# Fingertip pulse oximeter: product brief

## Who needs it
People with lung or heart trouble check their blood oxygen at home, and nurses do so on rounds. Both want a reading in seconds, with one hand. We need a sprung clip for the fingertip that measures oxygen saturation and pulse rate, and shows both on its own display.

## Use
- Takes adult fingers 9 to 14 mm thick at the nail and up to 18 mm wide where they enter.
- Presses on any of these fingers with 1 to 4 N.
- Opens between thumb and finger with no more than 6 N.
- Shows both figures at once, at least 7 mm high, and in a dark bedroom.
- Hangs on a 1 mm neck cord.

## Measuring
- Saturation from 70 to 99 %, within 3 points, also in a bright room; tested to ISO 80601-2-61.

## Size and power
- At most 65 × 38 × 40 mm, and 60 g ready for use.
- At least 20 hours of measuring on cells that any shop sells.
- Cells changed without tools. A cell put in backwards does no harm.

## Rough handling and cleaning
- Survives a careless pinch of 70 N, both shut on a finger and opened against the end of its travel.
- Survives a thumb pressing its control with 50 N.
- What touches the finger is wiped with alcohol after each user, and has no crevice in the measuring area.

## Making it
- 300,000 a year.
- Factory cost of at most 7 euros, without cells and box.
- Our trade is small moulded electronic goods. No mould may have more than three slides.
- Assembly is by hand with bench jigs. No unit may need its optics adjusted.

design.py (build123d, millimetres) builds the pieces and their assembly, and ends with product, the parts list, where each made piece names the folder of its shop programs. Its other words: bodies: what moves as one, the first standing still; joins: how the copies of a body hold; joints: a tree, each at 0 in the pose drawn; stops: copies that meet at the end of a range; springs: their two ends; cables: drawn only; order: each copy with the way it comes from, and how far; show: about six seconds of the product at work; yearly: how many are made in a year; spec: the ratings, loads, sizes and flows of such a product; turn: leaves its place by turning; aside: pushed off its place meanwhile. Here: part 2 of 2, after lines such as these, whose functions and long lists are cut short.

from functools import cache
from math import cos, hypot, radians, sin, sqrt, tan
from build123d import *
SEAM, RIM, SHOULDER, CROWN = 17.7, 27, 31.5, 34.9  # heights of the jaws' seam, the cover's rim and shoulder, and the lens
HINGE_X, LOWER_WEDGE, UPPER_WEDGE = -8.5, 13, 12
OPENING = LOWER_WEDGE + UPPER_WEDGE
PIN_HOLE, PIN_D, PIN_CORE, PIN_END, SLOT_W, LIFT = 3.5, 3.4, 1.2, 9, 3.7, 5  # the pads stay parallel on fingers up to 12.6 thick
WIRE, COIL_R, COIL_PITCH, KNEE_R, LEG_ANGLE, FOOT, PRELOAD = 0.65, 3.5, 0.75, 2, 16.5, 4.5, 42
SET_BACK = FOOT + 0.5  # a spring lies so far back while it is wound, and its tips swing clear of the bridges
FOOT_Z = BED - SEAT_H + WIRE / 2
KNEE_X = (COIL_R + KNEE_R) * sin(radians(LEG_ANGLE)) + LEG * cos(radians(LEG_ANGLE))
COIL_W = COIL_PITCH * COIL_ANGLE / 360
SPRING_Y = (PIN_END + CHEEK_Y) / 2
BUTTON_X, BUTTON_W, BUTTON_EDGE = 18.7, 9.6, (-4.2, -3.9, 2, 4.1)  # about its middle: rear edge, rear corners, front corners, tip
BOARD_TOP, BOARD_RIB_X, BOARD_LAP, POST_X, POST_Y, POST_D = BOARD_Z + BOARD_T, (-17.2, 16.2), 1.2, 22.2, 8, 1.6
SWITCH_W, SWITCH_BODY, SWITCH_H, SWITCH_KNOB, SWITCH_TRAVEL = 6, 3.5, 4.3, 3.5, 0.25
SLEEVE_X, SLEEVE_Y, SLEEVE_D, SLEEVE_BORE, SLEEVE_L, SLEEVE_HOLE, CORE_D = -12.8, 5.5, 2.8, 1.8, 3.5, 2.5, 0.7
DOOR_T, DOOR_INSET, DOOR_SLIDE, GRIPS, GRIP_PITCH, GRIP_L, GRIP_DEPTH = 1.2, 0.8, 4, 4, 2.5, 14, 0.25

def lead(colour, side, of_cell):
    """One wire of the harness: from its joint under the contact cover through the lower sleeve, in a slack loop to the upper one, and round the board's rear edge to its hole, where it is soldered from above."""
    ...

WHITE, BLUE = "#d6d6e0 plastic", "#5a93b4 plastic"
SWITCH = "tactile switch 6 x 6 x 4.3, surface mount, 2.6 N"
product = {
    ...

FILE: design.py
    "pieces": {
        "Lower shell": {"folder": "lower_shell", "material": "ABS", "finish": WHITE},
        "Upper shell": {"folder": "upper_shell", "material": "ABS", "finish": WHITE},
        "Contact cover": {"folder": "contact_cover", "material": "ABS", "finish": WHITE},
        "Top cover": {"folder": "top_cover", "material": "ABS", "finish": BLUE},
        "Battery door": {"folder": "battery_door", "material": "ABS", "finish": BLUE},
        "Hinge cap": {"folder": "hinge_cap", "material": "ABS", "finish": BLUE},
        "Lens": {"folder": "lens", "material": "PC", "finish": "#241416 plastic"},  # a see-through dark red filter
        "Button": {"folder": "button", "material": "ABS", "finish": "#0c0d12 plastic"},
        "Finger pad": {"folder": "finger_pad", "material": "silicone", "finish": "black rubber"},
        "Window": {"folder": "window", "material": "silicone", "finish": "clear"},
        "Light shield": {"folder": "light_shield", "material": "silicone", "finish": "black rubber"},
        "Hinge spring": {"folder": "hinge_spring", "material": "stainless spring steel 301", "finish": "stainless steel"},
        "Rear contact": {"folder": "rear_contact", "material": "steel DC01", "finish": "nickel"},
        "Bridge contact": {"folder": "bridge_contact", "material": "steel DC01", "finish": "nickel"},
        "Contact spring": {"folder": "contact_spring", "material": "spring steel", "finish": "nickel"},
        "Main board": {"folder": "main_board", "material": "FR4", "finish": "green plastic"},
        "Cell": {"bought": "CELL AAA", "grams": 11.5},
        "Harness sleeve": {"bought": "silicone cable sleeve, 1.5 bore, 0.5 wall, cut to 3.5", "material": "silicone", "finish": "black rubber", "grams": 0.02},
        "Emitter": {"bought": "oximeter LED, red 660 nm and infrared 940 nm back to back, 2 leads, 20 mA, 0.04 W", "material": "epoxy", "finish": "clear", "grams": 0.1},
        "Detector": {"bought": "silicon photodiode BPW34, surface mount", "material": "epoxy", "finish": "clear", "grams": 0.05},
        "Display": {"bought": "red LED display, 6 seven-segment digits and bar, common cathode, surface mount, 28 x 20 x 5", "material": "epoxy", "finish": "#701818 plastic", "grams": 3.5},
        "Switch body": {"bought": SWITCH, "material": "pa6", "finish": "black plastic", "grams": 0.25},
        "Switch knob": {"bought": SWITCH, "material": "pom", "finish": "grey plastic", "grams": 0.025},
    },
    "bodies": {
        "lower jaw": ["Lower shell-1"],
        "upper jaw": ["Upper shell-1", "Finger pad-2", "Window-2", "Hinge cap-1", "Hinge cap-2", "Harness sleeve-1", "Light shield-1", "Main board-1", "Detector-1", "Display-1",
                      "Switch body-1", "Top cover-1", "Lens-1"],
        "button": ["Button-1", "Switch knob-1"],
    },
    "joins": [
        ["Battery door-1", "Lower shell-1", "snap"],  # the user slides it forward over its latch and lifts it off; no joint is listed
        ["Contact cover-1", "Lower shell-1", "snap"],
        *[[contact, "Lower shell-1", "press"] for contact in ("Rear contact-1", "Rear contact-2", "Bridge contact-1")],  # rigid plates, held by their teeth
        *[[f"Contact spring-{n}", f"Rear contact-{n}", "crimp"] for n in (1, 2)],  # the collar is flared over the first coil, but drawn straight
        ["Finger pad-1", "Lower shell-1", "snap"], ["Finger pad-2", "Upper shell-1", "snap"],  # by the barbed tongue; the pegs grip the rest
        *[[f"Window-{n}", f"Finger pad-{n}", "overmould"] for n in (1, 2)],
        ["Harness sleeve-1", "Upper shell-1", "press"], ["Harness sleeve-2", "Lower shell-1", "press"], ["Light shield-1", "Upper shell-1", "press"],
        ["Emitter-1", "Lower shell-1", "glue"],  # the glue also fills the channel over its leads
        *[[f"Hinge cap-{n}", "Upper shell-1", "glue"] for n in (1, 2)],
        *[[part, "Main board-1", "solder"] for part in ("Detector-1", "Display-1", "Switch body-1")],
        ["Top cover-1", "Upper shell-1", "snap"],
        ["Lens-1", "Top cover-1", "glue"],  # die-cut adhesive tape
    ],
    "joints": [
        {"name": "jaw", "type": "turn-slide", "on": "lower jaw", "moves": "upper jaw", "at": [HINGE_X, 0, SEAM], "axis": [0, 0, 1], "about": [0, -1, 0], "range": {"slide": [0, LIFT], "turn": [0, OPENING]}},
        {"name": "press", "type": "slide", "on": "upper jaw", "moves": "button", "at": [BUTTON_X, 0, BOARD_TOP + SWITCH_H], "axis": [0, 0, -1], "range": [0, SWITCH_TRAVEL]},
    ],

    "stops": [
        {"joint": "jaw.turn", "at": 0, "between": ["Upper shell-1", "Lower shell-1"]},
        {"joint": "jaw.turn", "at": OPENING, "between": ["Upper shell-1", "Contact cover-1"]},
        {"joint": "jaw.slide", "at": 0, "between": ["Upper shell-1", "Lower shell-1"]},  # with the jaws open, the pins rest in the slots instead
        *[{"joint": "jaw.slide", "at": LIFT, "between": [f"Hinge cap-{n}", "Lower shell-1"]} for n in (1, 2)],
    ],
    "springs": [
        {"copy": f"Hinge spring-{n}", "from": ["lower jaw", [HINGE_X + KNEE_X + FOOT, y + COIL_W / 2, SEAM - FOOT_Z]], "to": ["upper jaw", [HINGE_X + KNEE_X + FOOT, y - COIL_W / 2, SEAM + FOOT_Z]]}
        for n, y in ((1, -SPRING_Y), (2, SPRING_Y))
    ],
    "cables": [lead("red", -1, True), lead("black", 1, True), lead("yellow", -1, False), lead("white", 1, False)],
    "order": [
        {"put": ["Lower shell-1"]},
        {"group": "plus contact", "steps": [{"put": ["Rear contact-1"]}, {"put": ["Contact spring-1"], "from": [1, 0, 0], "travel": 5}]},
        {"put": ["@plus contact"], "from": [0, 0, 1], "travel": 20},
        {"group": "minus contact", "steps": [{"put": ["Rear contact-2"]}, {"put": ["Contact spring-2"], "from": [1, 0, 0], "travel": 5}]},
        {"put": ["@minus contact"], "from": [0, 0, 1], "travel": 20},
        {"put": ["Bridge contact-1"], "from": [0, 0, -1], "travel": 15},
        {"put": ["Emitter-1"], "from": [0, 0, 1], "travel": 15},  # with its two wires soldered on
        {"put": ["Harness sleeve-2"], "path": [[SLEEVE_L, 0, 0], [0, 0, 15]]},  # with all four wires in it
        {"group": "lower pad", "steps": [{"put": ["Window-1"]}, {"put": ["Finger pad-1"], "from": [0, 0, 1], "travel": 6}]},
        {"put": ["@lower pad"], "from": [0, 0, 1], "travel": 15},
        {"put": ["Contact cover-1"], "from": [0, 0, 1], "travel": 15},
        {"put": ["Hinge spring-1", "Hinge spring-2"], "path": [[-SET_BACK, 0, 0], [0, 0, 15]]},  # unwound, with the coils in the contact cover's notches
        {"group": "upper pad", "steps": [{"put": ["Window-2"]}, {"put": ["Finger pad-2"], "from": [0, 0, -1], "travel": 6}]},
        {"group": "upper tray", "steps": [{"put": ["Upper shell-1"]}, {"put": ["@upper pad"], "from": [0, 0, -1], "travel": 12},
                                          {"put": ["Harness sleeve-1"], "from": [0, 0, -1], "travel": 12}, {"put": ["Light shield-1"], "from": [0, 0, 1], "travel": 8}]},
        # A jig winds the springs with four sprung forks, 2 x 1.3: two stand through the floor's windows and press the lower feet onto the deck as the tray is
        # nested and held down; two then rise through the deck's windows and lift the upper feet to the floor. Rods from the tail push the coils home
        {"put": ["@upper tray"], "from": [0, 0, 1], "travel": 15, "aside": {f"Hinge spring-{n}": [-SET_BACK, 0, 0] for n in (1, 2)}},
        {"put": ["Hinge cap-1"], "from": [0, -1, 0], "travel": 10},
        {"put": ["Hinge cap-2"], "from": [0, 1, 0], "travel": 10},
        {"group": "electronics", "steps": [{"put": ["Main board-1"]}, {"put": ["Detector-1"], "from": [0, 0, -1], "travel": 4},
                                           {"put": ["Display-1"], "from": [0, 0, 1], "travel": 8}, {"put": ["Switch body-1", "Switch knob-1"], "from": [0, 0, 1], "travel": 8}]},
        {"put": ["@electronics"], "from": [0, 0, 1], "travel": 10},  # the wires stand up behind it, and are soldered once it is seated
        {"group": "face", "steps": [{"put": ["Top cover-1"]}, {"put": ["Lens-1"], "from": [0, 0, 1], "travel": 6}, {"put": ["Button-1"], "from": [0, 0, -1], "travel": 15}]},
        {"put": ["@face"], "from": [0, 0, 1], "travel": 16},
        {"put": ["Cell-1", "Cell-2"], "from": [0, 0, -1], "travel": 15},  # each is tilted in against its spring
        {"put": ["Battery door-1"], "path": [[DOOR_SLIDE, 0, 0], [0, 0, -8]]},
    ],
    "show": [
        {"move": {"jaw.turn": OPENING}, "seconds": 1.2},
        {"move": {"jaw.turn": 6, "jaw.slide": LIFT}, "seconds": 1},
        {"move": {"press": SWITCH_TRAVEL}, "seconds": 0.3},
        {"move": {"press": 0}, "seconds": 0.3},
        {"light": True, "seconds": 2},
        {"move": {"jaw.turn": 0, "jaw.slide": 0}, "seconds": 1.2},
    ],
    "spec": {"size": [58, 32, 34], "grams": 50, "volts": 3, "watts": 0.1, "run_hours": 30,
             "loads": [{"joint": "jaw.turn", "newtons": 70}, {"on": "Button-1", "newtons": 50, "way": [0, 0, -1]}]},  # a hard pinch, and a hard thumb
}
